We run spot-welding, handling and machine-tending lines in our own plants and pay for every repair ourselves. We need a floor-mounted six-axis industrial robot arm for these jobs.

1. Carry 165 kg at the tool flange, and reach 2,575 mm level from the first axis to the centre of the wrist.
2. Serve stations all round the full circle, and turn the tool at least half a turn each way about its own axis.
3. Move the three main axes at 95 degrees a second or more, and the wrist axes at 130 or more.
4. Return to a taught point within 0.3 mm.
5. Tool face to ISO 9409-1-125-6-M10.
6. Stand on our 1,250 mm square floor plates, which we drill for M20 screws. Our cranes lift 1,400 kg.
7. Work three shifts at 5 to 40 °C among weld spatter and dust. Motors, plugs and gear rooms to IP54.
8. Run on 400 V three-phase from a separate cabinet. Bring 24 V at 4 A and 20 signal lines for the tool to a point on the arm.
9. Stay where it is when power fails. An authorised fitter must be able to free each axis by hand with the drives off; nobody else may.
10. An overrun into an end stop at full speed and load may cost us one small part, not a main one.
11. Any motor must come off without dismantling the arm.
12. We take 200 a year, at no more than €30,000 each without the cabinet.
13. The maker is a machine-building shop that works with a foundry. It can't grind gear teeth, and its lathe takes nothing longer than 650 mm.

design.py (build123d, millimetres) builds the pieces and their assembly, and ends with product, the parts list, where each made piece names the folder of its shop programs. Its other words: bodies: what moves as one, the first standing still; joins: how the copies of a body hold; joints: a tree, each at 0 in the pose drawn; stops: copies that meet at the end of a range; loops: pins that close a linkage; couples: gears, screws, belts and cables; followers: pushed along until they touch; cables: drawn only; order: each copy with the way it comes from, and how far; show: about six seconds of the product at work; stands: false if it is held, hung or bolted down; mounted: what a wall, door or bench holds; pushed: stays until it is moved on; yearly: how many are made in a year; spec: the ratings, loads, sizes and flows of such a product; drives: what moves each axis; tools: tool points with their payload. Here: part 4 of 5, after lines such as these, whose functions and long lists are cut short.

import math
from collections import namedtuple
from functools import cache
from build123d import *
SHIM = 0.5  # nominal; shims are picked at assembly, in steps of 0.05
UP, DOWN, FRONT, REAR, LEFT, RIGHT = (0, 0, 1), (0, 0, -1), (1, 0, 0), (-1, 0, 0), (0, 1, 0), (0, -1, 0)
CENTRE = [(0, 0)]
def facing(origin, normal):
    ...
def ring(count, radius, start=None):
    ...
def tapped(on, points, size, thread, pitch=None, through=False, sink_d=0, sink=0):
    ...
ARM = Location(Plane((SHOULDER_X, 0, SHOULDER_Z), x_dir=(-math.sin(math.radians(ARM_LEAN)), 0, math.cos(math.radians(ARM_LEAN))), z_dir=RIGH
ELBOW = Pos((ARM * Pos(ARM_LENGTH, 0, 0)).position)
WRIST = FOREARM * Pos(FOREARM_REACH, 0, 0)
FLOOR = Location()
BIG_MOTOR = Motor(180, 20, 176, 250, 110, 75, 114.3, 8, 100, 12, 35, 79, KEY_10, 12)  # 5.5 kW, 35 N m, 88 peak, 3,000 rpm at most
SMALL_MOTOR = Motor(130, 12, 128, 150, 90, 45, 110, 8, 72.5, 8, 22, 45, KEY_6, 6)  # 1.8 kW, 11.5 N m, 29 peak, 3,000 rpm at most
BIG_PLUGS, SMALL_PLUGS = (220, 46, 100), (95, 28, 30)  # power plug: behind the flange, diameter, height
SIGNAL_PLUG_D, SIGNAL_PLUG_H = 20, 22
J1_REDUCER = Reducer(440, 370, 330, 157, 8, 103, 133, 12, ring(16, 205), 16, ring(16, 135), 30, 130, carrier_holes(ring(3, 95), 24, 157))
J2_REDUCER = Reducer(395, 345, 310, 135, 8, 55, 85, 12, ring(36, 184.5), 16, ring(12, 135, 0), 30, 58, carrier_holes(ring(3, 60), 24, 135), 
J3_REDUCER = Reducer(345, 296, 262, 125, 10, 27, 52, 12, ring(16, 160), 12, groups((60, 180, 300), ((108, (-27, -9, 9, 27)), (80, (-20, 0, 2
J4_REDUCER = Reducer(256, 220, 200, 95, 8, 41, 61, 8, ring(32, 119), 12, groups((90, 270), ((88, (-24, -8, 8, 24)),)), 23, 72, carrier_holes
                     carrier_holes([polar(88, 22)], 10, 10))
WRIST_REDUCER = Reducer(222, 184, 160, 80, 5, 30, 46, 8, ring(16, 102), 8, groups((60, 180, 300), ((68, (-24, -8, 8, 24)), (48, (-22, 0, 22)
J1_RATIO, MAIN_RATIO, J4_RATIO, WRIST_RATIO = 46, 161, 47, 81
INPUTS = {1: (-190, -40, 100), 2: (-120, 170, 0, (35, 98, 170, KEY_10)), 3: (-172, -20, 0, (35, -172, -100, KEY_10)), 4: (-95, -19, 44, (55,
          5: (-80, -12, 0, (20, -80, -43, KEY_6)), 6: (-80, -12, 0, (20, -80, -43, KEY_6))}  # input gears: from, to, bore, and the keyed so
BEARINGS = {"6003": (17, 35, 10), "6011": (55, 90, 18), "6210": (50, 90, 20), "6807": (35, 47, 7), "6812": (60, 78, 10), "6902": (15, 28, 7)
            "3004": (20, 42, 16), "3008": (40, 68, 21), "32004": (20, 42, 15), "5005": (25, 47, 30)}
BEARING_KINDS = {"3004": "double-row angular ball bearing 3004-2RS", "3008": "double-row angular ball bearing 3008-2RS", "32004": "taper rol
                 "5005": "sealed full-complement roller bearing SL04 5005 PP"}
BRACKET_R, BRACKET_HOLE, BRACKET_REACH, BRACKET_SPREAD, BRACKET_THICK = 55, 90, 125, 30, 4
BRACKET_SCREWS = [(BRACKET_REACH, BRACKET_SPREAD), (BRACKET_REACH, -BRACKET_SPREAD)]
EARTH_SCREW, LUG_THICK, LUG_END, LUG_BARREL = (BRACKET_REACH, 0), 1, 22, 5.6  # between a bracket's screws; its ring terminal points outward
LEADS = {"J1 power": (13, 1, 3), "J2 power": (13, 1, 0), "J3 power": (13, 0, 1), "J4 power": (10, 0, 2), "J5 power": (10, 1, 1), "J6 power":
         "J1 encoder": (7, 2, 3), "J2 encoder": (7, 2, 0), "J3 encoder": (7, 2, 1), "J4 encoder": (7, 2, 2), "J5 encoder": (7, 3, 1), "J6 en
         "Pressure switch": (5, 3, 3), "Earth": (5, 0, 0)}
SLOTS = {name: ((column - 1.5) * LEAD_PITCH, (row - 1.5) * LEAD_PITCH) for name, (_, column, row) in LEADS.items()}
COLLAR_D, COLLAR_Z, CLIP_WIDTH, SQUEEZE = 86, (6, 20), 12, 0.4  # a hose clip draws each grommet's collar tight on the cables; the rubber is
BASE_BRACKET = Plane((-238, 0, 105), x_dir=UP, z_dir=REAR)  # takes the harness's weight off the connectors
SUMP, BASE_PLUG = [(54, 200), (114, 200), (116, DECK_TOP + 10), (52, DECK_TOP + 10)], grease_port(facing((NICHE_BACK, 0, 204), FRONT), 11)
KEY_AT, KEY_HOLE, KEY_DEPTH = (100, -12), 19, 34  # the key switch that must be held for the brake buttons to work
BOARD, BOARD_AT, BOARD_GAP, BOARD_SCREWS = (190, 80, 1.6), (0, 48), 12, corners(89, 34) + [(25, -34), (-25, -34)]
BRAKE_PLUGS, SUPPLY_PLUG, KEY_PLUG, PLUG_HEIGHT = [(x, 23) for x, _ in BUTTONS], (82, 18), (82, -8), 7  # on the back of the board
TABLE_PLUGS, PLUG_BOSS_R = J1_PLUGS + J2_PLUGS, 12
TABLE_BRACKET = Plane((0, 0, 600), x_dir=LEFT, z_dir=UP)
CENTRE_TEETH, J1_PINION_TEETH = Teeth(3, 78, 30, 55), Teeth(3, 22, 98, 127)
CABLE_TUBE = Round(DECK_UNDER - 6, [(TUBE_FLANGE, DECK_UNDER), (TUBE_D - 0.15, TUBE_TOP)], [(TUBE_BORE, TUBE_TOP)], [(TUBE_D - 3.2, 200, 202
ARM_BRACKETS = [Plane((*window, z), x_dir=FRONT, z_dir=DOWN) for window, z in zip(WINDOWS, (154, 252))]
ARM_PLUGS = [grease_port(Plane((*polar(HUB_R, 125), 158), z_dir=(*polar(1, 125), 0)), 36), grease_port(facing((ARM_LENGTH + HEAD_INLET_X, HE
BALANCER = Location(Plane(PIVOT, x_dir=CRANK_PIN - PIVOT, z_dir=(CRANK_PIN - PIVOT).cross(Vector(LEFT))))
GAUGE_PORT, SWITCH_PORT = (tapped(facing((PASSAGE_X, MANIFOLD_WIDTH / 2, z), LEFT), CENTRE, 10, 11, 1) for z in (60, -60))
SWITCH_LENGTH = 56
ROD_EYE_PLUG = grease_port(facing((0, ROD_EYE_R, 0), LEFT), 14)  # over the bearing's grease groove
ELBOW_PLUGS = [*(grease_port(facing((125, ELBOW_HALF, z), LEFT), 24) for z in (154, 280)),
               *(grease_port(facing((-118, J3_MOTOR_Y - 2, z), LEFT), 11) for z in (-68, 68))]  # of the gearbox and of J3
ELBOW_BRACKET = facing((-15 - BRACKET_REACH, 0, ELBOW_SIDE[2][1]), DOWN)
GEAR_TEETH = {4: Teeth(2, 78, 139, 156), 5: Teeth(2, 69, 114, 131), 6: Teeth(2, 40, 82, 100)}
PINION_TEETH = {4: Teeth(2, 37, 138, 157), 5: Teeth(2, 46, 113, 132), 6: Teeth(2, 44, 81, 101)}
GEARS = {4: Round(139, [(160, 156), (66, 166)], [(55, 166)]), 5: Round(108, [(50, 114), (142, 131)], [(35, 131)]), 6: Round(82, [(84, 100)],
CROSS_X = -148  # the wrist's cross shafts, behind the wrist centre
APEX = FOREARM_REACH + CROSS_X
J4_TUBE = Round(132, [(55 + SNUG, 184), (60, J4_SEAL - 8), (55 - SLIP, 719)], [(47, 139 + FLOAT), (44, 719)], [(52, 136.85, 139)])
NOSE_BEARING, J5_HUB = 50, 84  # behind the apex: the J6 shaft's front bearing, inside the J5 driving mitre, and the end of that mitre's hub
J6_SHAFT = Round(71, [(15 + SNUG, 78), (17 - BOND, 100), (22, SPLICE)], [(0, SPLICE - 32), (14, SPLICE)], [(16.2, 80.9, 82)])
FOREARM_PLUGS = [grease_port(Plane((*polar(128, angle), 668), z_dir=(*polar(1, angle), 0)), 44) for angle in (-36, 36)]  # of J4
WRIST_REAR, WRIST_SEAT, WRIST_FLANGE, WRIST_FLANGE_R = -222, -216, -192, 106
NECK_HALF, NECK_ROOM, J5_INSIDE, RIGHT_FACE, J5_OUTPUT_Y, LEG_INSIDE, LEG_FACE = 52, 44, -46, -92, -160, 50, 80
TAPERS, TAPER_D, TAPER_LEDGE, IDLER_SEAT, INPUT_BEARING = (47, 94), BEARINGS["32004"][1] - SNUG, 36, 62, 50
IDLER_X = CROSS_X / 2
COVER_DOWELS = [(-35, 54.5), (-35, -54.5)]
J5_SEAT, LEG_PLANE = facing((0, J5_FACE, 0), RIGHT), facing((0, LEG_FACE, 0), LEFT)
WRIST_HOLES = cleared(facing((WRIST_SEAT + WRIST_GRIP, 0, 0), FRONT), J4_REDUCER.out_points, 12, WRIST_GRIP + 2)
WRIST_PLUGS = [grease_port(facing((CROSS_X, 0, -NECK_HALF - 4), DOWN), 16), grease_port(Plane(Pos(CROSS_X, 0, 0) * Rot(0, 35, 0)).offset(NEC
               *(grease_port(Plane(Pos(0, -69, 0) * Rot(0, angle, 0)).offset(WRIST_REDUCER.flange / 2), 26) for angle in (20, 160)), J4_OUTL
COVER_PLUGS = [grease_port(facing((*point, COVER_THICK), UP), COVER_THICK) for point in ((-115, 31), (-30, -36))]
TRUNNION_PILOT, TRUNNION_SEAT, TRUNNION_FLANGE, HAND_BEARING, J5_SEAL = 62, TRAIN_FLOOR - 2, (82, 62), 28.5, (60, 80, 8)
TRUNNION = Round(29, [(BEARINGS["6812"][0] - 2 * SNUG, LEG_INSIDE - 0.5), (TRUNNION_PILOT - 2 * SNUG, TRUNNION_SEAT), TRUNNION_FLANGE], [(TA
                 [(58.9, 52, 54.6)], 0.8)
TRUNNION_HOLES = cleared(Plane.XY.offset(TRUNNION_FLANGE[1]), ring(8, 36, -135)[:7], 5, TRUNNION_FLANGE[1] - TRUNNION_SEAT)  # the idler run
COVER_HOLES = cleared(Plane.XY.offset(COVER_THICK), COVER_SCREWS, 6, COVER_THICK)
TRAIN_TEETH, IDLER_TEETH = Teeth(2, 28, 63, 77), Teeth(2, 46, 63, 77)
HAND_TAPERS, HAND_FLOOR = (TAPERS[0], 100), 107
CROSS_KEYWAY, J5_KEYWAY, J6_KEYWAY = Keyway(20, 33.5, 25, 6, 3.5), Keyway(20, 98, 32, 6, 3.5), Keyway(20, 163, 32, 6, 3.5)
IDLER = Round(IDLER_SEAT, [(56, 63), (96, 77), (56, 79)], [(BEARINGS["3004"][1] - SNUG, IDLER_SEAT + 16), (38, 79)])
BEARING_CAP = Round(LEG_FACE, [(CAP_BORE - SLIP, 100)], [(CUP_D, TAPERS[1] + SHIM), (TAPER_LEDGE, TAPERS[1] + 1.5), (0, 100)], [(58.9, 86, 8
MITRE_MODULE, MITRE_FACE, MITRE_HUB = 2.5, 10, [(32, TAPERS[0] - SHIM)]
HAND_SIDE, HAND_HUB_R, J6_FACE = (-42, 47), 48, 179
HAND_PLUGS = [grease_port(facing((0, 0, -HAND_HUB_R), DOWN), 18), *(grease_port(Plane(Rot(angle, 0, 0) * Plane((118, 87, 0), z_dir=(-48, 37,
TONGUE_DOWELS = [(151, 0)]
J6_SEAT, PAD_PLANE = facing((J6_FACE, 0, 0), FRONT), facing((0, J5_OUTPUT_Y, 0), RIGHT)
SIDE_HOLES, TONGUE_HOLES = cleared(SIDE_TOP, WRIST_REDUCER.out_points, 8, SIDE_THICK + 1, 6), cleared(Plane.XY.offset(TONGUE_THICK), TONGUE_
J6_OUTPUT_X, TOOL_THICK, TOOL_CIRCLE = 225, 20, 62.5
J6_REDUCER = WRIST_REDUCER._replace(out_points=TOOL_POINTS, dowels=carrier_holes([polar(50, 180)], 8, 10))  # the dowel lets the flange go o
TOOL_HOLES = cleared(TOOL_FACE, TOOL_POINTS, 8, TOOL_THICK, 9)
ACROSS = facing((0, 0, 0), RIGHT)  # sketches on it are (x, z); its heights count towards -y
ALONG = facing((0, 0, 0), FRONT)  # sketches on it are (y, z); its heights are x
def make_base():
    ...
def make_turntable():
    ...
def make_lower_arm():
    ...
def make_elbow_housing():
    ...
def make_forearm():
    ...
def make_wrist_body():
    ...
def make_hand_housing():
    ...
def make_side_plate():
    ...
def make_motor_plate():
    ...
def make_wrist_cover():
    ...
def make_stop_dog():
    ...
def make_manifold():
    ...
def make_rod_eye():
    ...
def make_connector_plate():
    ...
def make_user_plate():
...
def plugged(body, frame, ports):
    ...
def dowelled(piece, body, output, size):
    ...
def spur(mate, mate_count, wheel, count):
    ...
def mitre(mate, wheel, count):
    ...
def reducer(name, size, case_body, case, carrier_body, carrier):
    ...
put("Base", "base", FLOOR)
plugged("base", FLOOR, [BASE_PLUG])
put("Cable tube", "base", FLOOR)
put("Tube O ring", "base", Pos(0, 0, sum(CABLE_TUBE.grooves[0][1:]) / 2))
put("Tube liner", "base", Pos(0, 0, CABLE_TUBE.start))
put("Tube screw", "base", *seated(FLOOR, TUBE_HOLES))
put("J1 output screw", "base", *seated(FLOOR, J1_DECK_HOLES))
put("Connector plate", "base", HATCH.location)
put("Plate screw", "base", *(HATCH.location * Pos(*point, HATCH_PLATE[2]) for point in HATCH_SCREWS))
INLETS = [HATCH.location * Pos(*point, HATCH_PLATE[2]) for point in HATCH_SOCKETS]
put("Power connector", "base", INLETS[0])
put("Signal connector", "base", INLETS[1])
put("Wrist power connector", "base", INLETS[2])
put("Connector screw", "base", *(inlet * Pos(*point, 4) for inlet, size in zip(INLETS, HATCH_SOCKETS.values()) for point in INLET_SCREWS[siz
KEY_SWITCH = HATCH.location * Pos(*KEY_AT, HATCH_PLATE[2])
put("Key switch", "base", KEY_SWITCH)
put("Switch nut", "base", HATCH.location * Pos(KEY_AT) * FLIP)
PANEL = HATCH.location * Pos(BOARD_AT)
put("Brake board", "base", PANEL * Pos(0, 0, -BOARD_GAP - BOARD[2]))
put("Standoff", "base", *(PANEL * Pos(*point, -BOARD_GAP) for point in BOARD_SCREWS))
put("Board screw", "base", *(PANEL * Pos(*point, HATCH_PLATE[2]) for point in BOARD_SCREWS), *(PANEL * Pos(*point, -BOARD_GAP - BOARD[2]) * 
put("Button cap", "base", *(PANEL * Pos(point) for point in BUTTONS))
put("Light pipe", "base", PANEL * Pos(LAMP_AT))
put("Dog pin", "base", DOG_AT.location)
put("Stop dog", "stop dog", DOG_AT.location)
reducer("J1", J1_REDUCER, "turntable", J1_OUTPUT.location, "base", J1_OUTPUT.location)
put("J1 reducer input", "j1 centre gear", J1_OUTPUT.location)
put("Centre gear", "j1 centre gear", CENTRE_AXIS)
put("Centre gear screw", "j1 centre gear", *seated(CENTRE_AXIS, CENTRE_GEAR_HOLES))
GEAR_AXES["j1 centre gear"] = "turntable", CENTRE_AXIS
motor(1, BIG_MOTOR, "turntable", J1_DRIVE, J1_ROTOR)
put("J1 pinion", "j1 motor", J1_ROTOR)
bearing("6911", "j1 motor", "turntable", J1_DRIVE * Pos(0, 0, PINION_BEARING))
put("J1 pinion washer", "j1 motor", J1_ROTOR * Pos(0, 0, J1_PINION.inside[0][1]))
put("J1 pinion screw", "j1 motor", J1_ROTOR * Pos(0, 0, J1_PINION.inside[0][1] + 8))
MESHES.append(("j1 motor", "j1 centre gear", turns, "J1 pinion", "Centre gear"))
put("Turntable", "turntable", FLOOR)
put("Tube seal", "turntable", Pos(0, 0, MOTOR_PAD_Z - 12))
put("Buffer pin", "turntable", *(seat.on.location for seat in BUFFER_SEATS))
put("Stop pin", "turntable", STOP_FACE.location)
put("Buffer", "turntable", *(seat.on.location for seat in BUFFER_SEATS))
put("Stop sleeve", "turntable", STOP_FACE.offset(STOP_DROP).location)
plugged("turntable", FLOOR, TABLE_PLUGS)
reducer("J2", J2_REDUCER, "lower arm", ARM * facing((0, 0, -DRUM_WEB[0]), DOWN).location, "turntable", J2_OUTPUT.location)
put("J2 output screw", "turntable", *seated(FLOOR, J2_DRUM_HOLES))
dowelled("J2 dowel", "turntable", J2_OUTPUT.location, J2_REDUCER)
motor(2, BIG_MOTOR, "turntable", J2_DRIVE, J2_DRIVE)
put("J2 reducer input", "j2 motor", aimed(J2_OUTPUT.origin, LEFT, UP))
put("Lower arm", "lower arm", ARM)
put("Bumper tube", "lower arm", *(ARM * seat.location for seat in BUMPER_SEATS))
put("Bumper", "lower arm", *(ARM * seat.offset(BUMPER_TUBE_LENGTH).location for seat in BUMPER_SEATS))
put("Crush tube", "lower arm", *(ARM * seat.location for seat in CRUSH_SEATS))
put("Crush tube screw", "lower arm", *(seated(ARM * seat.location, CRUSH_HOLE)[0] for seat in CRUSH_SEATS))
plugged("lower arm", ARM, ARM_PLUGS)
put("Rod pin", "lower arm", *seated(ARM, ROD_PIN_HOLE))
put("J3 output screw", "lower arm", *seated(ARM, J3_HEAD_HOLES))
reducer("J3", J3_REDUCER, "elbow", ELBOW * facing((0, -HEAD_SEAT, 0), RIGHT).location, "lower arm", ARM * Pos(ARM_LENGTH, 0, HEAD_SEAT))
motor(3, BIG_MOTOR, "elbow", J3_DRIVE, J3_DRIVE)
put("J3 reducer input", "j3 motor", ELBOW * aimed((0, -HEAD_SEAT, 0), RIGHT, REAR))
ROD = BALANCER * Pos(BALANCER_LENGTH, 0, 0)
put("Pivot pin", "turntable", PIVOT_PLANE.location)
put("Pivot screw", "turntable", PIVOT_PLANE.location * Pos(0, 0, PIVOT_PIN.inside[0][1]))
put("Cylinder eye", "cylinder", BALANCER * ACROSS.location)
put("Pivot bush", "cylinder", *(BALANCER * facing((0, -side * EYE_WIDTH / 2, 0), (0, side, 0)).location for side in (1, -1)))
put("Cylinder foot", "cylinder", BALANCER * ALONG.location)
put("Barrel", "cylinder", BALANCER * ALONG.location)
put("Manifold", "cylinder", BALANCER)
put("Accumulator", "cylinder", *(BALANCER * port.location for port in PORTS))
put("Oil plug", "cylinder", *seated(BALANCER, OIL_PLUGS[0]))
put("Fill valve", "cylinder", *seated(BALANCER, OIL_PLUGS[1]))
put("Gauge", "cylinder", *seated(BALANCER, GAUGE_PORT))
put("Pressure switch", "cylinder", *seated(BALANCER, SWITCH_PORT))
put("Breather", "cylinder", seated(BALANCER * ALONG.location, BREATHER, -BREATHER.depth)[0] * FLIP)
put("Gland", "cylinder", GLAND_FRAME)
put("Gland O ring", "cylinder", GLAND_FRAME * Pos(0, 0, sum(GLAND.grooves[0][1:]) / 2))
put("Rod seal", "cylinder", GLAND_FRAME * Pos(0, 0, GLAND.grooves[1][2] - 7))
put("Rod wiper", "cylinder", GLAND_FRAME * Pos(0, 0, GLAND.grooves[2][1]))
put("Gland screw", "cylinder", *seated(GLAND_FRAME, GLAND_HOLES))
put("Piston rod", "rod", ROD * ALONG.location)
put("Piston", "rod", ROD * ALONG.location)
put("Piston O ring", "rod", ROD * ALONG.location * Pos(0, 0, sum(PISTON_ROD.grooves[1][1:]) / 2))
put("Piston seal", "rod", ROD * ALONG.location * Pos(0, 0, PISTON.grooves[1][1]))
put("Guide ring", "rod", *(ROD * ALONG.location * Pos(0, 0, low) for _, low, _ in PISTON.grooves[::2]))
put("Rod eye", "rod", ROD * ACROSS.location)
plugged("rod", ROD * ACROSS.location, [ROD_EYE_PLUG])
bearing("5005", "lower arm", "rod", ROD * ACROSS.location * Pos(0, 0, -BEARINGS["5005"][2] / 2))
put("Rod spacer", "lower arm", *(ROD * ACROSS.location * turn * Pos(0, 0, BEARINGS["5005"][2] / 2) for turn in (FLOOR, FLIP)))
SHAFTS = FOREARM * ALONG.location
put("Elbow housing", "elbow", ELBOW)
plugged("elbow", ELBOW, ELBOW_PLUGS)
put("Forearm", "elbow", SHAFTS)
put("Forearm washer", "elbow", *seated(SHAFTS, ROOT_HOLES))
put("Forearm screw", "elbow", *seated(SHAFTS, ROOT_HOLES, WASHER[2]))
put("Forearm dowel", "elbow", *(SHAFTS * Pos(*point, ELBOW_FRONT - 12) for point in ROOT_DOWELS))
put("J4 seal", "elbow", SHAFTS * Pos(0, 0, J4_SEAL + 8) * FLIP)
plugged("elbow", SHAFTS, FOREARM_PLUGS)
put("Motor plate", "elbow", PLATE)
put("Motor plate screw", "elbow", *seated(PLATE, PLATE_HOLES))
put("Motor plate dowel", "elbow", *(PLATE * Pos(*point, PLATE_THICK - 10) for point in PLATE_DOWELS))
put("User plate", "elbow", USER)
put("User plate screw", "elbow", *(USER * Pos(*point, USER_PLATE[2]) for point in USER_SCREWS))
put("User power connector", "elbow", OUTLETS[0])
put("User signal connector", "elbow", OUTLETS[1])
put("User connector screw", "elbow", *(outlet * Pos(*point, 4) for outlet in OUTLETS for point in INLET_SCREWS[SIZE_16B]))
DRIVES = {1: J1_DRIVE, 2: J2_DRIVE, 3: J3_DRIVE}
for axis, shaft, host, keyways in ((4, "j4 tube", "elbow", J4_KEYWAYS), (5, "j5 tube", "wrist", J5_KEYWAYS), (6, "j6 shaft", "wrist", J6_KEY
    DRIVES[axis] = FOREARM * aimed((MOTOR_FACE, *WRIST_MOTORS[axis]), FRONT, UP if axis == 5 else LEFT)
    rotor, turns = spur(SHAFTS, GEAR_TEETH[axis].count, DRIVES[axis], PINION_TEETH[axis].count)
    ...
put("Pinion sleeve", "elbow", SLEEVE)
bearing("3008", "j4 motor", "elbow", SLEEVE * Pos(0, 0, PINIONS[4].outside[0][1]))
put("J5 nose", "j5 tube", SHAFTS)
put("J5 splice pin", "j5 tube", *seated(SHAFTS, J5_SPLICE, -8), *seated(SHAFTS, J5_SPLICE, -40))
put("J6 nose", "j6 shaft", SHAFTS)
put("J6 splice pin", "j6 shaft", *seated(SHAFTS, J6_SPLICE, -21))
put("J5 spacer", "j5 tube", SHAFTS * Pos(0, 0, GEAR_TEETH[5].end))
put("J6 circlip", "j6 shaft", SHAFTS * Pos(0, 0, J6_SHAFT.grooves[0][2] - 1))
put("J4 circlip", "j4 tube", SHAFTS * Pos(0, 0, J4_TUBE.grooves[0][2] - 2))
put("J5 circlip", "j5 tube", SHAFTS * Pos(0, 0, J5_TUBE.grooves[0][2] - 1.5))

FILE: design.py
bearing("6011", "j4 tube", "elbow", SHAFTS * Pos(0, 0, GEARS[4].outside[-1][1]))
bearing("6807", "j5 tube", "j4 tube", SHAFTS * Pos(0, 0, J4_TUBE.start))
bearing("6902", "j6 shaft", "elbow", SHAFTS * Pos(0, 0, J6_SHAFT.start))
J4_OUTPUT = WRIST * facing((WRIST_SEAT, 0, 0), FRONT).location
reducer("J4", J4_REDUCER, "elbow", J4_OUTPUT, "wrist", J4_OUTPUT)
put("J4 reducer input", "j4 tube", J4_OUTPUT)
bearing("6210", "j5 tube", "wrist", J4_OUTPUT)

# wrist body and its two trains
put("Wrist body", "wrist", WRIST)
put("J4 output screw", "wrist", *seated(WRIST, WRIST_HOLES))
dowelled("J4 dowel", "wrist", J4_OUTPUT, J4_REDUCER)
plugged("wrist", WRIST, WRIST_PLUGS)
DRIVERS = SHAFTS * Pos(0, 0, APEX) * FLIP
put("J5 driving mitre", "j5 tube", DRIVERS)
put("J5 mitre shim", "j5 tube", J4_OUTPUT * Pos(0, 0, BEARINGS["6210"][2]))
put("J6 driving mitre", "j6 shaft", DRIVERS)
put("J6 mitre shim", "j6 shaft", DRIVERS * Pos(0, 0, NOSE_BEARING - SHIM))
bearing("6003", "j6 shaft", "j5 tube", DRIVERS * Pos(0, 0, NOSE_BEARING))
ENDS = {}
for axis, way, shaft, count, driving, driven, last in ((5, RIGHT, "j5 tube", 30, "J5 driving mitre", "J5 driven mitre", "j5 input"), (6, LEFT, "j6 shaft", 20, "J6 driving mitre", "J6 mitre", "j6 knee")):
    cross_body, idler_body = f"j{axis} cross", f"j{axis} idler"
    cross, turns = mitre(DRIVERS, WRIST * facing((CROSS_X, 0, 0), way).location, count)
    MESHES.append((shaft, cross_body, -1 / turns, driving, driven))
    idler, turns = spur(cross, TRAIN_TEETH.count, WRIST * facing((IDLER_X, 0, 0), way).location, IDLER_TEETH.count)
    MESHES.append((cross_body, idler_body, 1 / turns, "Cross shaft", "Idler"))
    ENDS[axis], turns = spur(idler, IDLER_TEETH.count, WRIST * facing((0, 0, 0), way).location, TRAIN_TEETH.count)
    MESHES.append((idler_body, last, 1 / turns, "Idler", "J5 input shaft" if axis == 5 else "Cross shaft"))
    put("Cross shaft", cross_body, cross)
    mitre_on(driven, cross_body, cross)
    tapers(cross_body, ("wrist", "wrist"), cross, TAPERS)
    put("Idler", idler_body, idler)
    put("Idler pin", "wrist", idler)
    bearing("3004", "wrist", idler_body, idler * Pos(0, 0, IDLER.start))
    GEAR_AXES.update({cross_body: ("wrist", cross), idler_body: ("wrist", idler), last: ("wrist", ENDS[axis])})
put("J5 input shaft", "j5 input", ENDS[5])
put("Key 6x32", "j5 input", keyed(ENDS[5], J5_KEYWAY))
bearing("6003", "j5 input", "wrist", ENDS[5] * Pos(0, 0, INPUT_BEARING))
CAP = WRIST * facing((CROSS_X, 0, 0), RIGHT).location
put("Bearing cap", "wrist", CAP)
put("Cap O ring", "wrist", CAP * Pos(0, 0, sum(BEARING_CAP.grooves[0][1:]) / 2))
put("Cap circlip", "wrist", CAP * Pos(0, 0, BEARING_CAP.outside[-1][1]))
COVER = WRIST * LEG_PLANE.location
put("Wrist cover", "wrist", COVER)
put("Cover screw", "wrist", *seated(COVER, COVER_HOLES))
put("Cover dowel", "wrist", *(COVER * Pos(*point, -8) for point in COVER_DOWELS))
plugged("wrist", COVER, COVER_PLUGS)

# hand and tool flange
J5_OUTPUT = WRIST * PAD_PLANE.location
reducer("J5", WRIST_REDUCER, "wrist", J5_OUTPUT, "hand", J5_OUTPUT)
put("J5 reducer input", "j5 input", ENDS[5] * Pos(0, 0, -J5_OUTPUT_Y))
put("Side plate", "hand", J5_OUTPUT)
put("J5 output screw", "hand", *seated(J5_OUTPUT, SIDE_HOLES))
put("Side plate screw", "hand", *seated(J5_OUTPUT, TONGUE_HOLES))
put("Side plate dowel", "hand", *(J5_OUTPUT * Pos(*point, -14) for point in TONGUE_DOWELS))
put("Hand housing", "hand", WRIST)
plugged("hand", WRIST, HAND_PLUGS)
KNEE = WRIST * facing((0, 0, 0), LEFT).location
put("Trunnion", "wrist", KNEE)
put("Trunnion O ring", "wrist", KNEE * Pos(0, 0, sum(TRUNNION.grooves[0][1:]) / 2))
put("Trunnion screw", "wrist", *seated(KNEE, TRUNNION_HOLES))
put("J5 seal", "hand", KNEE * Pos(0, 0, HAND_SIDE[1] - J5_SEAL[2]))
bearing("6812", "wrist", "hand", KNEE * Pos(0, 0, HAND_BEARING))
put("Cross shaft", "j6 knee", ENDS[6])
mitre_on("J6 mitre", "j6 knee", ENDS[6])
tapers("j6 knee", ("wrist", "wrist"), KNEE, TAPERS)
J6_AXIS, ROLL = mitre(ENDS[6], WRIST * ALONG.location, 20)
MESHES.append(("j6 knee", "j6 input", 1 / ROLL, "J6 mitre", "J6 mitre"))
GEAR_AXES["j6 input"] = "hand", J6_AXIS
put("J6 input shaft", "j6 input", J6_AXIS)
mitre_on("J6 mitre", "j6 input", J6_AXIS)
put("Key 6x32", "j6 input", keyed(J6_AXIS, J6_KEYWAY))
tapers("j6 input", ("hand", "hand"), J6_AXIS, HAND_TAPERS)
put("Hand circlip", "hand", J6_AXIS * Pos(0, 0, HAND_TAPERS[1] + SHIM))
J6_OUTPUT = WRIST * facing((J6_OUTPUT_X, 0, 0), FRONT).location
reducer("J6", J6_REDUCER, "hand", J6_OUTPUT, "flange", J6_OUTPUT)
put("J6 reducer input", "j6 input", J6_AXIS * Pos(0, 0, J6_OUTPUT_X))
put("Tool flange", "flange", J6_OUTPUT)
put("Tool flange screw", "flange", *seated(J6_OUTPUT, TOOL_HOLES))
dowelled("Tool flange dowel", "flange", J6_OUTPUT, J6_REDUCER)

# The harness: out of the base's box, up the cable tube, in a loop of 1,100 to the lower arm, up inside it, and in a second such loop to the elbow.
# Its cables are made for torsion of 360 degrees a metre; J1 gives them 260 in the lined tube
BRACKETS = [("base", BASE_BRACKET.location), ("turntable", TABLE_BRACKET.location), *(("lower arm", ARM * bracket.location) for bracket in ARM_BRACKETS), ("elbow", ELBOW * ELBOW_BRACKET.location)]
TRUNK = []
EARTH_STUDS = [(body, frame * Pos(*EARTH_SCREW, BRACKET_THICK)) for body, frame in (BRACKETS[0], BRACKETS[2])]  # the links that carry cables but no motor
for body, stud in EARTH_STUDS:
    put("Ring terminal", body, stud)
    put("Earth screw", body, stud * Pos(0, 0, LUG_THICK))


def station(body, point, heading):
    """Adds a cross-section of the bundle, turned as little as may be from the one before."""
    heading, side = Vector(heading).normalized(), TRUNK[-1][1].x_dir if TRUNK else Vector(LEFT)
    TRUNK.append((body, Plane(point, x_dir=side - heading * side.dot(heading), z_dir=heading)))


def clamp(number, way):
    """A bracket with its grommet, which the bundle passes along (way 1) or against the bracket's z."""
    body, frame = BRACKETS[number]
    middle, heading = (frame * Pos(0, 0, BRACKET_THICK / 2)).position, Plane(frame).z_dir * way
    for run in (-COLLAR_Z[1], COLLAR_Z[1]):
        station(body, middle + heading * run, heading)
    put("Cable bracket", body, frame)
    put("Bracket screw", body, *(frame * Pos(*point, BRACKET_THICK) for point in BRACKET_SCREWS))
    put("Grommet", body, TRUNK[-1][1].offset(-COLLAR_Z[1]).location)
    put("Hose clip", body, frame * Pos(0, 0, BRACKET_THICK / 2 + way * sum(COLLAR_Z) / 2) * Rot(0, 0, 180))
    return len(TRUNK)


station("base", (-365, 0, 150), (1, 0, -0.8))
clamp(0, -1)
station("base", (-95, 0, 85), FRONT)
station("base", (-28, 0, 111), (1, 0, 1))
station("base", (0, 0, CABLE_TUBE.start - 4), UP)
AT_TURNTABLE = clamp(1, 1)
station("turntable", (5, -110, 830), (-0.6, -0.7, 1))
station("turntable", (-175, -70, 1075), (0, 0.8, 1))
station("turntable", (-90, 15, 1160), (1, 0.3, 0.1))
BEFORE_ARM = len(TRUNK)
station("lower arm", (120, -35, 1100), (1, -0.5, -0.1))
clamp(2, -1)
station("lower arm", (ARM * Pos(430, -5, 280)).position, Plane(ARM).x_dir - Plane(ARM).y_dir * 0.7 + Vector(0, -1.2, 0))
station("lower arm", (ARM * Pos(640, -20, 375)).position, Plane(ARM).x_dir + Plane(ARM).y_dir * 0.3 + Vector(0, -0.1, 0))
station("lower arm", (ARM * Pos(815, 25, 345)).position, Plane(ARM).x_dir + Vector(0, 0.9, 0))
clamp(3, 1)
station("lower arm", (95, -145, 1525), (-0.4, 0.8, -0.5))
station("lower arm", (-185, -40, 1275), (-0.9, 0.4, 0.1))
station("lower arm", (-280, 45, 1375), (-0.1, 0.4, 0.9))

station("elbow", (-165, 50, 1560), (0.8, -0.4, 0.4))
clamp(4, -1)

# ---------------------------------------------------------------- words for the product

YELLOW, BLACK, BLACK_STEEL, BRIGHT, RUBBER = "#ffc800 paint", "black paint", "blackened steel", "ground steel", "black rubber"
IRON, WELDABLE, GEAR_STEEL, SHAFT_STEEL = "ductile iron", "structural steel S355", "case-hardening steel 16MnCr5", "alloy steel 42CrMo4"
BIG_SERVO = "AC servo motor 180 flange, 400 V 5.5 kW, 35 N m at 22 A, 88 N m peak at 55 A, 3000 rpm at most, with 24 V brake of 72 N m and battery-free absolute encoder"
SMALL_SERVO = "AC servo motor 130 flange, 400 V 1.8 kW, 11.5 N m at 8.2 A, 29 N m peak at 21 A, 3000 rpm at most, with 24 V brake and battery-free absolute encoder"
REDUCER_TORQUE, REDUCER_PEAK = {1: 3140, 2: 7000, 3: 4400, 4: 980, 5: 1000, 6: 1000}, 2.5  # N m rated, and how many times that while speeding up
REDUCER_TILT = {5: ", tilting moment 2700 N m", 6: ", tilting moment 2700 N m"}
REDUCERS = {axis: f"{'hollow ' * (axis in (1, 4))}cycloidal reducer {size.flange} x {size.length}, {ratio} to 1, {REDUCER_TORQUE[axis]} N m{REDUCER_TILT.get(axis, '')}" for axis, (size, ratio) in enumerate(
    ((J1_REDUCER, J1_RATIO), (J2_REDUCER, MAIN_RATIO), (J3_REDUCER, MAIN_RATIO), (J4_REDUCER, J4_RATIO), (WRIST_REDUCER, WRIST_RATIO), (J6_REDUCER, WRIST_RATIO)), 1)}


def made(name, material, finish, **more):
    return {"folder": name.lower().replace(" ", "_"), "material": material, "finish": finish, **more}


def bought(name, material, finish, grams, threads=(), **more):
    return {"bought": name, "material": material, "finish": finish, "grams": grams, **({"threads": threads} if threads else {}), **more}


def o_ring(size):
    return {"bought": f"ORING {size}", "material": "rubber NBR", "finish": RUBBER}


def rolling(name, grams):
    return bought(BEARING_KINDS.get(name, f"ball bearing {name}-2RS") + ", " + " x ".join(map(str, BEARINGS[name])), "bearing steel", BRIGHT, grams)


def shim(bore, outside, grams):
    return bought(f"shim ring {bore} x {outside} x {SHIM}, picked at assembly in steps of 0.05", "spring steel", BRIGHT, grams)


def mitre_gear(count, sizes, grams):
    return bought(f"mitre gear cut to drawing, module {MITRE_MODULE}, {count} teeth, 16MnCr5 case-hardened, seats ground, lapped with its mate: {sizes}", "steel", BRIGHT, grams)


def thread(male, d, pitch, start, end):
    return {"male": male, "d": d, "pitch": pitch, "from": list(start), "to": list(end)}


def threads_of(holes):
    return [thread(False, holes.d, holes.pitch, *(holes.on.from_local_coords((*point, z)) for z in (0, -holes.thread))) for point in holes.points]


def carrier_threads(size):
    return threads_of(tapped(Plane.XY, size.out_points, size.out_screw, size.out_depth))


def shaft_thread(size):
    return threads_of(tapped(Plane.XY.offset(size.shaft_length), CENTRE, size.end_screw, 2.5 * size.end_screw))


def socket_threads(size):
    return [thread(True, d - 6, 1, on.origin, on.offset(10).origin) for on, d, _ in plug_seats(size)]


def plug_thread(d):
    return [thread(False, d - 6, 1, (0, 0, 0), (0, 0, 11))]


def hinge(name, on, moves, frame, limits=None):
    return {"name": name, "type": "hinge", "on": on, "moves": moves, "at": frame.position, "axis": Plane(frame).z_dir, **({"range": limits} if limits else {})}


def one(piece, body=None):
    return copies(piece, body)[0] if body else copies(piece)[0]


def at(piece, frame):
    """The copy that stands nearest to a frame's origin."""
    return min(zip(copies(piece), PLACES[piece]), key=lambda entry: (entry[1][1].position - frame.position).length)[0]


def step(what, way=None, travel=0):
    what = copies(what) if what in list(PLACES) else [what] if isinstance(what, str) else what
    return {"put": what, **({"from": way, "travel": travel} if way else {})}


def path(what, *moves):
    return {"put": [what], "path": moves}


def group(name, first, *steps):
    return {"group": name, "steps": [step(first), *steps]}


def rings(name, frame):
    return [at(f"Bearing {name} {side} ring", frame) for side in ("inner", "outer")]


def plug_steps(frame, ports):
    return [step(at("Grease plug", place), Plane(place).z_dir, 20) for port in ports for place in seated(frame, port)]


def reducer_unit(axis):
    return [copy for piece in ("case", "bearing", "seal", "carrier", "input", "input bearing") for copy in copies(f"J{axis} reducer {piece}")]


def dowelled_unit(axis, dowel, way):
    """The dowel is pressed in on the bench, with the carrier's back on the anvil."""
    return group(f"J{axis} reducer", reducer_unit(axis), step(dowel, way, 30))


def motor_steps(axis):
    """A motor gets its O-ring, any pinion of its own and its plugs on the bench, goes on along its shaft, and is screwed down."""
    kind, size = ("Large motor", BIG_MOTOR) if axis < 4 else ("Small motor", SMALL_MOTOR)
    frame, body = DRIVES[axis], f"j{axis} motor"
    shaft, side = Plane(frame).z_dir, Plane(frame).x_dir
    bench = [step(at(f"{kind} O ring", frame), shaft, 90)]
    pinion = [group("J1 pinion", "J1 pinion", step(rings("6911", frame), -shaft, 90))] if axis == 1 else []
    if axis in (1, 5, 6):
        bench += [step("@J1 pinion" if pinion else f"J{axis} pinion", shaft, 90)] + [step(one(f"{'J1 pinion' if axis == 1 else 'Pinion'} {piece}", body), shaft, 110) for piece in ("washer", "screw")]
    plugs = [at(piece, frame * on.location) for piece, (on, _, _) in zip((f"{kind} plug", "Encoder plug"), plug_seats(size))]
    screws = [at(f"{kind} screw", frame * Pos(*point, -size.plate)) for point in ring(4, size.circle)]
    unit = [at(f"{kind} {piece}", frame) for piece in ("housing", "winding", "rotor", "bearing", "brake", "encoder")]
    return [*pinion, group(body, unit, *bench, step(plugs, side, 20)), step("@" + body, -shaft, 380), step(screws, -shaft, size.length + 60)]


def key_steps(key, gear):
    return [path(key, (0, 7, 0), (-120, 0, 0)), step(gear, REAR, 120)]


def geared_shaft(piece, body, frame, backs, without=None):
    """A mitre's shaft with its taper rollers, shim and key, built on the bench; `without` a cup that is pressed into its seat beforehand."""
    out = Plane(frame).z_dir
    return [one(piece, body), *(step([copy for copy in rings("32004", frame * Pos(0, 0, z)) if copy != without], out * way, 120) for z, way in zip(backs, (-1, 1))),
            step(one("Mitre shim", body), -out, 40), step(one("Key 6x25", body), Plane(frame).x_dir, 10)]


def cup_shim(frame, backs):
    return step(at("Cup shim", frame * Pos(0, 0, backs[1])), Plane(frame).z_dir, 90)


def train_steps(axis, way):
    cross, idler = (GEAR_AXES[f"j{axis} {name}"][1] for name in ("cross", "idler"))
    return [group(f"j{axis} idler", one("Idler", f"j{axis} idler"), step(rings("3004", idler * Pos(0, 0, IDLER.start)), -Vector(way), 30)),
            path(f"@j{axis} idler", *([(45, 0, 0)] if axis == 5 else []), Vector(way) * 70), step(copies("Idler pin")[axis - 5], way, 80),
            group(f"j{axis} cross", *geared_shaft("Cross shaft", f"j{axis} cross", cross, TAPERS)), step(f"@j{axis} cross", way, 110), cup_shim(cross, TAPERS)]


def bracket_steps(k):
    """The grommet is buttoned in and clipped on the bench."""
    way, collar = Plane(BRACKETS[k][1]).z_dir, Plane(PLACES["Grommet"][k][1]).z_dir
    return [group(f"bracket {k + 1}", copies("Cable bracket")[k], step(copies("Grommet")[k], -collar, 30), step(copies("Hose clip")[k], collar, 20)),
            step(f"@bracket {k + 1}", way, 30), step(copies("Bracket screw")[2 * k:2 * k + 2], way, 20)]


ALONG_ROD, STOP_PINS, STOP_SLEEVES = Plane(BALANCER).x_dir, copies("Buffer pin") + copies("Stop pin"), copies("Buffer") + copies("Stop sleeve")
TRUNNION_CUP = at("Bearing 32004 outer ring", ENDS[6] * Pos(0, 0, TAPERS[0]))
# Screws are of class 12.9, and go in with threadlocker; it also locks piston and eye on the rod, and seals the trunnion's screws. The joint faces of the gear rooms get flange sealant, which isn't drawn
ORDER = [
    step("Base"), step("Stop dog", UP, 50), step("Dog pin", UP, 90), *plug_steps(FLOOR, [BASE_PLUG]),
    group("J1 reducer", reducer_unit(1), step("Centre gear", UP, 30), step("Centre gear screw", UP, 70)),
    *(group(pin, pin, step(sleeve, way, 140)) for pin, sleeve, way in zip(STOP_PINS, STOP_SLEEVES, (LEFT, LEFT, UP))),
    group("turntable", "Turntable", step("@J1 reducer", DOWN, 130), step("J1 case screw", DOWN, 160), *(step("@" + pin, way, 60) for pin, way in zip(STOP_PINS, (RIGHT, RIGHT, DOWN)))),
    step("@turntable", UP, 200), step("J1 output screw", DOWN, 220),  # the base hangs by its eyebolts over an open frame until its tube is in
    group("cable tube", "Cable tube", step("Tube liner", UP, 400), step("Tube O ring", UP, 400)), step("@cable tube", DOWN, 600), step("Tube screw", DOWN, 200), step("Tube seal", UP, 50),
    *plug_steps(FLOOR, TABLE_PLUGS), *motor_steps(1), dowelled_unit(2, "J2 dowel", LEFT),
    group("lower arm", "Lower arm", *plug_steps(ARM, ARM_PLUGS),
          *(step(copy, Plane(place).z_dir, 90) for piece in ("Bumper tube", "Bumper", "Crush tube", "Crush tube screw") for copy, (_, place) in zip(copies(piece), PLACES[piece])),
          step("@J2 reducer", LEFT, 130), step("J2 case screw", LEFT, 80)),
    step("@lower arm", RIGHT, 280), step("J2 output screw", LEFT, 200), *motor_steps(2),
    group("elbow", "Elbow housing", step(reducer_unit(3), RIGHT, 160), step("J3 case screw", RIGHT, 70), *plug_steps(ELBOW, ELBOW_PLUGS)),
    step("@elbow", LEFT, 90), step("J3 output screw", RIGHT, 190), *motor_steps(3),
    # the three shafts of the wrist drive
    step(rings("6011", SHAFTS), FRONT, 40), step("J4 tube", FRONT, 80), *key_steps(one("Key 6x22"), "J4 gear"), step("J4 circlip", REAR, 80), step("Forearm dowel", FRONT, 20),
    step("Forearm", FRONT, 560), step("J4 seal", FRONT, 80), path(one("Key 6x32", "j4 tube"), (0, 10, 0), (50, 0, 0)), *plug_steps(SHAFTS, FOREARM_PLUGS),
    *({"put": half, "path": [(60, 0, 0), (0, 0, way)]} for piece in ("Forearm washer", "Forearm screw") for half, way in ((copies(piece)[:10], 200), (copies(piece)[10:], -200))),
    dowelled_unit(4, "J4 dowel", FRONT), step("@J4 reducer", FRONT, 70), step("J4 case screw", FRONT, 60),
    group("J5 mitre", "J5 driving mitre", step("J5 mitre shim", REAR, 50), step(rings("6210", SHAFTS), REAR, 50), step(rings("6003", DRIVERS), REAR, 50)),
    group("J5 tube", "J5 tube", step("J5 nose", FRONT, 40), step("J5 splice pin-1", UP, 15), step("J5 splice pin-2", DOWN, 15),
          step(copies("Key 6x20")[1], LEFT, 20), step("@J5 mitre", FRONT, 60)), step("@J5 tube", FRONT, 720),
    step(rings("6807", SHAFTS), REAR, 80), step("J5 spacer", REAR, 80), *key_steps(one("Key 6x20"), "J5 gear"), step("J5 circlip", REAR, 60),
    group("J6 shaft", "J6 shaft", step("J6 nose", FRONT, 40), step("J6 splice pin", UP, 25), step("Key 5x16", LEFT, 20), step("J6 gear", REAR, 40), step("J6 circlip", REAR, 20),
          step(rings("6902", SHAFTS), REAR, 20)),
    step("@J6 shaft", REAR, 780), step("J6 mitre shim", FRONT, 40), path(one("Key 5x25"), (0, 3.5, 0), (50, 0, 0)), step("J6 driving mitre", FRONT, 50),
    group("J4 pinion", "Pinion sleeve", step(rings("3008", SHAFTS), REAR, 80), step("J4 pinion", FRONT, 90)),
    step("Motor plate dowel", REAR, 30), group("motor plate", "Motor plate", step("@J4 pinion", FRONT, 30)), step("@motor plate", REAR, 100), step("Motor plate screw", REAR, 60),
    *motor_steps(6), *motor_steps(5), *motor_steps(4),
    group("user plate", "User plate", step("User power connector", FRONT, 30), step("User signal connector", FRONT, 30), step("User connector screw", FRONT, 30)),
    step("@user plate", FRONT, 40), step("User plate screw", FRONT, 40),
    # wrist
    group("J5 input", "J5 input shaft", step(rings("6003", ENDS[5]), LEFT, 20), step(one("Key 6x32", "j5 input"), Plane(ENDS[5]).x_dir, 10)),
    group("bearing cap", "Bearing cap", step("Cap O ring", LEFT, 20)),
    group("wrist", "Wrist body", path(one("J5 driven mitre"), (0, 35, 0), (-130, 0, 0)), path(one("J6 mitre", "j6 cross"), (0, -30, 0), (-130, 0, 0)),
          *train_steps(5, RIGHT), step("@J5 input", RIGHT, 80), step("@bearing cap", RIGHT, 50), step("Cap circlip", RIGHT, 30), step(reducer_unit(5), RIGHT, 60), step("J5 case screw", RIGHT, 60),
          *train_steps(6, LEFT)[3:], *plug_steps(WRIST, WRIST_PLUGS)),
    step("@wrist", FRONT, 90), step("J4 output screw", FRONT, 50),
    group("J6 input", *geared_shaft("J6 input shaft", "j6 input", J6_AXIS, HAND_TAPERS), step(one("Key 6x32", "j6 input"), Plane(J6_AXIS).x_dir, 10)),
    dowelled_unit(6, "Tool flange dowel", FRONT),
    group("hand", "Hand housing", path(one("J6 mitre", "j6 input"), (-29, 0, 0), (0, 90, 0)), step("@J6 input", FRONT, 170), cup_shim(J6_AXIS, HAND_TAPERS), step("Hand circlip", FRONT, 110),
          step("@J6 reducer", FRONT, 60), step("J6 case screw", FRONT, 60), step("Tool flange", FRONT, 20), step("Tool flange screw", FRONT, 40),
          step("Side plate dowel", RIGHT, 30), step(rings("6812", KNEE), LEFT, 30), step("J5 seal", LEFT, 20), *plug_steps(WRIST, HAND_PLUGS)),
    step("@hand", FRONT, 180),
    group("trunnion", "Trunnion", step(TRUNNION_CUP, LEFT, 40), step("Trunnion O ring", RIGHT, 40)),
    group("j6 knee", *geared_shaft("Cross shaft", "j6 knee", ENDS[6], TAPERS, TRUNNION_CUP), step("@trunnion", RIGHT, 50), step(one("J6 mitre", "j6 knee"), RIGHT, 40)),
    step("@j6 knee", LEFT, 80), step("Trunnion screw", LEFT, 50), cup_shim(KNEE, TAPERS), step("Side plate", RIGHT, 40), step("J5 output screw", RIGHT, 50), step("Side plate screw", RIGHT, 50),
    *train_steps(6, LEFT)[:3], step("Cover dowel", LEFT, 20), step("Wrist cover", LEFT, 30), step("Cover screw", LEFT, 40), *plug_steps(COVER, COVER_PLUGS),
    # balancer
    group("piston rod", "Piston rod", step("Piston O ring", -ALONG_ROD, 50), step("Piston", -ALONG_ROD, 50), step("Piston seal", -ALONG_ROD, 40),
          *(step(copy, way * ALONG_ROD, 14) for copy, way in zip(copies("Guide ring"), (-1, 1)))),
    group("gland", "Gland", step("Gland O ring", -ALONG_ROD, 20), step("Rod seal", -ALONG_ROD, 40), step("Rod wiper", ALONG_ROD, 20)),
    group("rod eye", "Rod eye", step(rings("5005", ROD), RIGHT, 50), *(step(spacer, way, 20) for spacer, way in zip(copies("Rod spacer"), (RIGHT, LEFT))), *plug_steps(ROD * ACROSS.location, [ROD_EYE_PLUG])),
    group("balancer", "Barrel", step("Cylinder foot", -ALONG_ROD, 30), step("Cylinder eye", -ALONG_ROD, 40), step("Manifold", ALONG_ROD, 30),
          *(step(bush, way, 40) for bush, way in zip(copies("Pivot bush"), (RIGHT, LEFT))), path(one("Breather"), -ALONG_ROD * 7, Plane(BALANCER).z_dir * -60),
          step("@piston rod", ALONG_ROD, 380), step("@gland", ALONG_ROD, 150), step("Gland screw", ALONG_ROD, 50), step("@rod eye", ALONG_ROD, 50),
          *(step(copy, Plane(place).z_dir, 20) for piece in ("Accumulator", "Fill valve", "Gauge", "Pressure switch") for copy, (_, place) in zip(copies(piece), PLACES[piece])),
          step("Oil plug", Plane(BALANCER).z_dir, 20)),
    path("@balancer", -ALONG_ROD * 95, (0, -200, 0)), step("Pivot pin", RIGHT, 150), step("Pivot screw", RIGHT, 170), step("Rod pin", RIGHT, 130),
    # harness brackets and connector plate
    *(each for k in range(len(BRACKETS)) for each in bracket_steps(k)),
    *(step(copies(piece)[k], Plane(stud).z_dir, 20) for k, (_, stud) in enumerate(EARTH_STUDS) for piece in ("Ring terminal", "Earth screw")),
    group("connector plate", "Connector plate", step(["Power connector-1", "Signal connector-1", "Wrist power connector-1"], REAR, 30), step("Connector screw", REAR, 30), step("Button cap", REAR, 20), step("Light pipe", REAR, 20),
          step("Key switch", REAR, 40), step("Switch nut", FRONT, 40),
          step("Standoff", FRONT, 20), step(copies("Board screw")[:len(BOARD_SCREWS)], REAR, 20), step("Brake board", FRONT, 20), step(copies("Board screw")[len(BOARD_SCREWS):], FRONT, 20)),
    step("@connector plate", REAR, 50), step("Plate screw", REAR, 30),
]

# What each bearing's inner and outer ring is pressed on or into. The other ring slides, so that the bearing keeps its clearance, and at the free end of a shaft it floats.
SEATS = {"6011": [("J4 tube-1", None)], "6807": [("J5 tube-1", None)], "6902": [("J6 shaft-1", None)], "6911": [("J1 pinion-1", None)], "3008": [("J4 pinion-1", None)],
         "6210": [("J5 driving mitre-1", None)], "3004": [(None, "Idler-1"), (None, "Idler-2")], "6812": [(None, "Hand housing-1")], "5005": [(None, "Rod eye-1")],
         "6003": [("J6 nose-1", None), ("J5 input shaft-1", None)],
         "32004": [("Cross shaft-1", "Wrist body-1"), ("Cross shaft-1", None), ("Cross shaft-2", "Wrist body-1"), ("Cross shaft-2", None),
                   ("Cross shaft-3", "Trunnion-1"), ("Cross shaft-3", None), ("J6 input shaft-1", "Hand housing-1"), ("J6 input shaft-1", "Hand housing-1")]}
PRESSED = [(f"Bearing {name} {side} ring-{k}", seat) for name, pairs in SEATS.items() for k, pair in enumerate(pairs, 1) for side, seat in zip(("inner", "outer"), pair) if seat] + [
    (copy, seat) for piece, seat in (("Buffer pin", "Turntable-1"), ("Stop pin", "Turntable-1"), ("Tube seal", "Turntable-1"), ("Dog pin", "Base-1"), ("Rod pin", "Lower arm-1"), ("Pivot bush", "Cylinder eye-1"),
                                     ("Motor plate dowel", "Elbow housing-1"), ("Forearm dowel", "Elbow housing-1"), ("Cover dowel", "Wrist body-1"), ("Side plate dowel", "Hand housing-1"),
                                     ("Tool flange dowel", "J6 reducer carrier-1"), ("Idler pin", "Wrist body-1"), ("J5 seal", "Hand housing-1"), ("J4 gear", "J4 tube-1"), ("J4 seal", "Forearm-1"),
                                     ("J2 dowel", "J2 reducer carrier-1"), ("J4 dowel", "J4 reducer carrier-1"), ("Pinion sleeve", "Motor plate-1"), ("J5 splice pin", "J5 tube-1"), ("J6 splice pin", "J6 shaft-1"))
    for copy in copies(piece)] + list(zip(STOP_SLEEVES, STOP_PINS))
BONDED = [("J5 driving mitre-1", "J5 nose-1"), ("J5 driven mitre-1", "Cross shaft-1"), ("J6 driving mitre-1", "J6 nose-1"), ("J6 gear-1", "J6 shaft-1"), ("J5 reducer input-1", "J5 input shaft-1"),
          *zip(copies("J6 mitre"), ("Cross shaft-2", "Cross shaft-3", "J6 input shaft-1")), ("J5 nose-1", "J5 tube-1"), ("J6 nose-1", "J6 shaft-1"),
          ("Bearing 3008 outer ring-1", "Pinion sleeve-1"), ("Tube liner-1", "Cable tube-1")]  # set with retaining compound; what carries torque has a key or pin too
BUTTONED = [(cap, "Connector plate-1") for cap in copies("Button cap") + copies("Light pipe")] + list(zip(copies("Grommet"), copies("Cable bracket")))
CLAMPED = list(zip(copies("Hose clip"), copies("Grommet")))
WELDED = [("Cylinder eye-1", "Cylinder foot-1"), ("Cylinder foot-1", "Barrel-1"), ("Barrel-1", "Manifold-1")]

# ---------------------------------------------------------------- drives

# axis: the reducer's input body, its ratio, turns of the motor for one of that input, efficiency, speed in degrees a second
TRAINS = {1: ("j1 centre gear", -J1_RATIO, CENTRE_TEETH.count / J1_PINION_TEETH.count, 0.78, 110), 2: ("j2 motor", MAIN_RATIO, 1, 0.8, 110), 3: ("j3 motor", -MAIN_RATIO, 1, 0.78, 110),
          4: ("j4 tube", J4_RATIO, GEAR_TEETH[4].count / PINION_TEETH[4].count, 0.78, 175), 5: ("j5 input", -WRIST_RATIO, GEAR_TEETH[5].count / PINION_TEETH[5].count, 0.72, 145),
          6: ("j6 input", WRIST_RATIO, GEAR_TEETH[6].count / PINION_TEETH[6].count, 0.7, 240)}


def drive(axis):
    """What motor and gearing give, or what the reducer bears, if that is less."""
    kind, (rated, peak) = ("Large motor", (35, 88)) if axis < 4 else ("Small motor", (11.5, 29))
    _, ratio, stage, efficiency, speed = TRAINS[axis]
    gain = abs(ratio) * stage * efficiency
    return {"joint": f"J{axis}", "by": [at(f"{kind} housing", DRIVES[axis]), one(f"{kind} rotor", f"j{axis} motor")], "rated": min(round(rated * gain, -1), REDUCER_TORQUE[axis]),
            "peak": min(round(peak * gain, -1), REDUCER_PEAK * REDUCER_TORQUE[axis]), "speed": speed, "brake": True,
            **({"with": "J4"} if axis > 4 else {})}  # the J6 motor turns with J5 as well


COUPLES = [{"follows": body, "drive": f"J{axis}", "ratio": ratio, "between": [f"J{axis} reducer input-1", f"J{axis} reducer {'input bearing' if axis == 2 else 'carrier'}-1"], "unit": True}
           for axis, (body, ratio, *_) in TRAINS.items()]
COUPLES += [{"follows": follower, "drive": driver, "ratio": ratio, "between": [one(wheel, follower), one(mate, driver)]} for follower, driver, ratio, wheel, mate in MESHES]
COUPLES += [{**couple, "follows": f"{couple['follows']} bearing", "drive": "J4"} for couple in COUPLES if CARRIED.get(couple["follows"]) == "J4"]
COUPLES += [{"follows": "j6 input bearing", "drive": "J5", "ratio": -ROLL, "between": [one("J6 mitre", "j6 input"), one("J6 mitre", "j6 knee")]}]
GEAR_HINGES = [hinge(f"{body} bearing", GEAR_AXES[body][0], f"{body} bearing", GEAR_AXES[body][1]) for body in CARRIED]
GEAR_HINGES += [hinge(body, f"{body} bearing" if body in CARRIED else host, body, frame) for body, (host, frame) in GEAR_AXES.items()]

# ---------------------------------------------------------------- cables

# The way of each cable from the bundle's last clamp, as (point, heading); it ends in its plug. Those of J1, J2 and the pressure switch lie on the turntable, the earth is measured from its stud, the rest from J3.
BRANCHES = {
    "J1 power": [((-30, 120, 735), (0, 1, 0.3)), ((-95, 250, 775), REAR), ((-150, 188, 780), RIGHT)],
    "J1 encoder": [((-30, 80, 770), (-0.2, 0.6, 1)), ((-105, 130, 845), REAR), ((-150, 81, 847.5), RIGHT)],
    "J2 power": [((45, 110, 725), (0.5, 1, 0.2)), ((170, 330, 745), (0.3, 1, 0.1)), ((225, 465, 825), (0.6, 0, 1)), ((314, 406, 880), (1, -1, 0))],
    "J2 encoder": [((50, 110, 700), (0.5, 1, 0.1)), ((185, 370, 725), (0.3, 1, 0.2)), ((250, 455, 778), (1, 0.2, 0.3)), ((320, 457.5, 786), FRONT)],
    "J3 power": [((-165, 90, -23), UP)],
    "J3 encoder": [((-140, 120, -70), (0, 0.7, 1)), ((-81, 157.5, 0), FRONT)],
    "J4 power": [((-190, 10, 80), UP), ((-205, 90, 225), (0, 0.6, 0.8)), ((-130, 152, 292), FRONT), ((-54, 152, 292), FRONT)],
    "J4 encoder": [((-170, 22, 80), UP), ((-185, 85, 245), (0, 0.6, 0.8)), ((-127.5, 132, 292), FRONT)],
    "J5 power": [((-180, -10, 80), UP), ((-150, 5, 290), (0.3, 0, 1)), ((-85, -5, 372), (1, -0.3, 0.1)), ((-40, -55, 374), RIGHT)],
    "J5 encoder": [((-165, -22, 80), UP), ((-125, -12, 300), UP), ((-117.5, -59, 354), RIGHT)],
    "J6 power": [((-190, 30, 30), (0, 0.3, 1)), ((-175, 128, 130), (0.6, 0.7, 0.6)), ((-54, 156, 158), FRONT)],
    "J6 encoder": [((-170, 42, 30), (0, 0.3, 1)), ((-175, 112, 125), (0.3, 0.5, 0.8)), ((-127.5, 136, 158), FRONT)],
    "User power": [((-70, 20, -118), (1, 0.2, 0)), ((60, 50, -118), FRONT), ((125, 50, -50), UP), ((173, 50, 10), FRONT)],
    "User signal": [((-70, 35, -132), (1, 0.1, 0)), ((60, 46, -135), FRONT), ((173, 46, -68), FRONT)],
    "Pressure switch": [((-50, -30, 715), RIGHT)],
    "Earth": [((70, -70, 110), (0.5, 1, -0.7)), ((75, -8, 25), (-0.6, 0.3, -1)), ((LUG_END, 0, LUG_BARREL / 2), REAR)],
}
INSERTS = [(inlet * Pos(0, 0, -20)).position for inlet in INLETS]
POLES = [INSERTS[0] + Vector(0, 11 * k - 33, -14) for k in range(len(BRAKE_PLUGS))] + [INSERTS[2] + Vector(0, 33, -14)]  # of the brakes and their supply

def cable(name):
    d, column, row = LEADS[name]
    body, frame, trunk = {"Earth": (*EARTH_STUDS[1], TRUNK[:BEFORE_ARM])}.get(
        name, ("turntable", FLOOR, TRUNK[:AT_TURNTABLE]) if name.startswith(("J1", "J2", "Pressure switch")) else ("elbow", ELBOW, TRUNK))
    on_balancer = [["cylinder", seated(BALANCER, SWITCH_PORT, SWITCH_LENGTH)[0].position, RIGHT]] if name == "Pressure switch" else []
    insert = INSERTS[2 if name in ("J4 power", "J5 power", "J6 power", "User power") else column // 2]
    start = insert + Vector(0, (row - 1.5) * 18, (column % 2 - 0.5) * 16)
    return {"d": d, "finish": RUBBER, "through": [["base", start, FRONT], *([on, section.from_local_coords((*SLOTS[name], 0)), section.z_dir] for on, section in trunk),
                                                  *([body, (frame * Pos(point)).position, (frame * Pos(heading)).position - frame.position] for point, heading in BRANCHES[name]), *on_balancer]}


def base_earth():
    end = (EARTH_STUDS[0][1] * Pos(LUG_END, 0, LUG_BARREL / 2)).position
    return {"d": LEADS["Earth"][0], "finish": "green plastic", "through": [["base", INSERTS[0] + Vector(0, 0, 14), FRONT], ["base", end + Vector(-22, 0, 20), FRONT], ["base", end, DOWN]]}


def board_lead(plug, pole):
    start = (PANEL * Pos(*plug, -BOARD_GAP - BOARD[2] - PLUG_HEIGHT)).position
    return {"d": 4, "finish": RUBBER, "through": [["base", start, FRONT], ["base", (start + pole) / 2 + Vector(45, 0, 0), UP], ["base", pole, REAR]]}


def key_lead():
    start, end = (PANEL * Pos(*KEY_PLUG, -BOARD_GAP - BOARD[2] - PLUG_HEIGHT)).position, (KEY_SWITCH * Pos(0, 0, -KEY_DEPTH)).position
    return {"d": 4, "finish": RUBBER, "through": [["base", start, FRONT], ["base", (start + end) / 2 + Vector(28, 0, 0), UP], ["base", end, REAR]]}


if __name__ == "__main__":
    assembly = Compound(children=[
        *placed("Base", make_base()),  # Base
        *placed("Turntable", make_turntable()),  # Turntable
        *placed("Lower arm", make_lower_arm()),  # Lower arm
        *placed("Wrist body", make_wrist_body()),  # Wrist body
        *placed("Hand housing", make_hand_housing()),  # Hand housing
        *placed("Side plate", make_side_plate()),  # Side plate
        *placed("Elbow housing", make_elbow_housing()),  # Elbow housing
        *placed("Forearm", make_forearm()),  # Forearm
        *placed("Motor plate", make_motor_plate()),  # Motor plate
        *placed("Wrist cover", make_wrist_cover()),  # Wrist cover
        *placed("Connector plate", make_connector_plate()),  # Connector plate
        *placed("User plate", make_user_plate()),  # User plate
        *placed("Cable bracket", make_cable_bracket()),  # Cable bracket
        *placed("Brake board", make_brake_board()),  # Brake board
        *placed("Cable tube", make_cable_tube()),  # Cable tube
        *placed("Centre gear", make_centre_gear()),  # Centre gear
        *placed("J1 pinion", make_j1_pinion()),  # J1 pinion
        *placed("Cross shaft", make_cross_shaft()),  # Cross shaft
        *placed("J5 input shaft", make_j5_input_shaft()),  # J5 input shaft
        *placed("Idler", make_idler()),  # Idler
        *placed("Rod pin", make_rod_pin()),  # Rod pin
        *placed("Pivot pin", make_pivot_pin()),  # Pivot pin
        *placed("J4 pinion", make_pinion(4)),  # J4 pinion
        *placed("J4 gear", make_gear(4)),  # J4 gear
        *placed("J5 pinion", make_pinion(5)),  # J5 pinion
        *placed("J5 gear", make_gear(5)),  # J5 gear
        *placed("J6 pinion", make_pinion(6)),  # J6 pinion
        *placed("J6 gear", make_gear(6)),  # J6 gear
        *placed("J4 tube", make_j4_tube()),  # J4 tube
        *placed("J5 tube", make_j5_tube()),  # J5 tube
        *placed("J5 nose", make_j5_nose()),  # J5 nose
        *placed("J6 shaft", make_j6_shaft()),  # J6 shaft
        *placed("J6 nose", make_j6_nose()),  # J6 nose
        *placed("J6 input shaft", make_j6_input_shaft()),  # J6 input shaft
        *placed("Idler pin", make_idler_pin()),  # Idler pin
        *placed("Trunnion", make_trunnion()),  # Trunnion
        *placed("Bearing cap", make_bearing_cap()),  # Bearing cap
        *placed("Tool flange", make_tool_flange()),  # Tool flange
        *placed("Cylinder eye", make_cylinder_eye()),  # Cylinder eye
        *placed("Cylinder foot", make_cylinder_foot()),  # Cylinder foot
        *placed("Barrel", make_barrel()),  # Barrel
        *placed("Manifold", make_manifold()),  # Manifold
        *placed("Gland", make_gland()),  # Gland
        *placed("Piston", make_piston()),  # Piston
        *placed("Piston rod", make_piston_rod()),  # Piston rod
        *placed("Rod eye", make_rod_eye()),  # Rod eye
        *placed("Stop dog", make_stop_dog()),  # Stop dog
        *placed("Dog pin", make_dog_pin()),  # Dog pin
        *placed("Stop pin", make_stop_pin()),  # Stop pin
        *placed("Buffer pin", make_buffer_pin()),  # Buffer pin
        *placed("Crush tube", make_crush_tube()),  # Crush tube
        *placed("Bumper tube", make_bumper_tube()),  # Bumper tube
        *placed("Pinion sleeve", make_pinion_sleeve()),  # Pinion sleeve
        *placed("Large motor housing", make_motor_housing(BIG_MOTOR)),  # Large motor housing
        *placed("Large motor winding", make_motor_winding(BIG_MOTOR)),  # Large motor winding
        *placed("Large motor rotor", make_motor_rotor(BIG_MOTOR)),  # Large motor rotor
        *placed("Large motor brake", make_motor_brake(BIG_MOTOR)),  # Large motor brake
        *placed("Large motor encoder", make_motor_encoder(BIG_MOTOR)),  # Large motor encoder
        *placed("Large motor bearing", make_motor_bearing(BIG_MOTOR)),  # Large motor bearing
        *placed("Large motor O ring", make_o_ring(BIG_MOTOR.pilot - 3.2, 2)),  # Large motor O ring
        *placed("Large motor plug", make_plug(*BIG_PLUGS[1:])),  # Large motor plug
        *placed("Small motor housing", make_motor_housing(SMALL_MOTOR)),  # Small motor housing
        *placed("Small motor winding", make_motor_winding(SMALL_MOTOR)),  # Small motor winding
        *placed("Small motor rotor", make_motor_rotor(SMALL_MOTOR)),  # Small motor rotor
        *placed("Small motor brake", make_motor_brake(SMALL_MOTOR)),  # Small motor brake
        *placed("Small motor encoder", make_motor_encoder(SMALL_MOTOR)),  # Small motor encoder
        *placed("Small motor bearing", make_motor_bearing(SMALL_MOTOR)),  # Small motor bearing
        *placed("Small motor O ring", make_o_ring(SMALL_MOTOR.pilot - 3.2, 2)),  # Small motor O ring
        *placed("Small motor plug", make_plug(*SMALL_PLUGS[1:])),  # Small motor plug
        *placed("Encoder plug", make_plug(SIGNAL_PLUG_D, SIGNAL_PLUG_H)),  # Encoder plug
        *placed("Large motor screw", make_screw(12, 40)),  # Large motor screw
        *placed("Small motor screw", make_screw(8, 25)),  # Small motor screw
        *placed("J1 reducer case", make_reducer_case(J1_REDUCER)),  # J1 reducer case
        *placed("J1 reducer bearing", make_main_bearing(J1_REDUCER)),  # J1 reducer bearing
        *placed("J1 reducer seal", make_output_seal(J1_REDUCER)),  # J1 reducer seal
        *placed("J1 reducer carrier", make_reducer_carrier(J1_REDUCER)),  # J1 reducer carrier
        *placed("J1 reducer input", make_reducer_input(J1_REDUCER, *INPUTS[1])),  # J1 reducer input
        *placed("J1 reducer input bearing", make_input_bearing(J1_REDUCER)),  # J1 reducer input bearing
        *placed("J1 case screw", make_screw(12, 50)),  # J1 case screw
        *placed("J2 reducer case", make_reducer_case(J2_REDUCER)),  # J2 reducer case
        *placed("J2 reducer bearing", make_main_bearing(J2_REDUCER)),  # J2 reducer bearing
        *placed("J2 reducer seal", make_output_seal(J2_REDUCER)),  # J2 reducer seal
        *placed("J2 reducer carrier", make_reducer_carrier(J2_REDUCER)),  # J2 reducer carrier
        *placed("J2 reducer input", make_reducer_input(J2_REDUCER, *INPUTS[2])),  # J2 reducer input
        *placed("J2 reducer input bearing", make_input_bearing(J2_REDUCER)),  # J2 reducer input bearing
        *placed("J2 case screw", make_screw(12, 50)),  # J2 case screw
        *placed("J3 reducer case", make_reducer_case(J3_REDUCER)),  # J3 reducer case
        *placed("J3 reducer bearing", make_main_bearing(J3_REDUCER)),  # J3 reducer bearing
        *placed("J3 reducer seal", make_output_seal(J3_REDUCER)),  # J3 reducer seal
        *placed("J3 reducer carrier", make_reducer_carrier(J3_REDUCER)),  # J3 reducer carrier
        *placed("J3 reducer input", make_reducer_input(J3_REDUCER, *INPUTS[3])),  # J3 reducer input
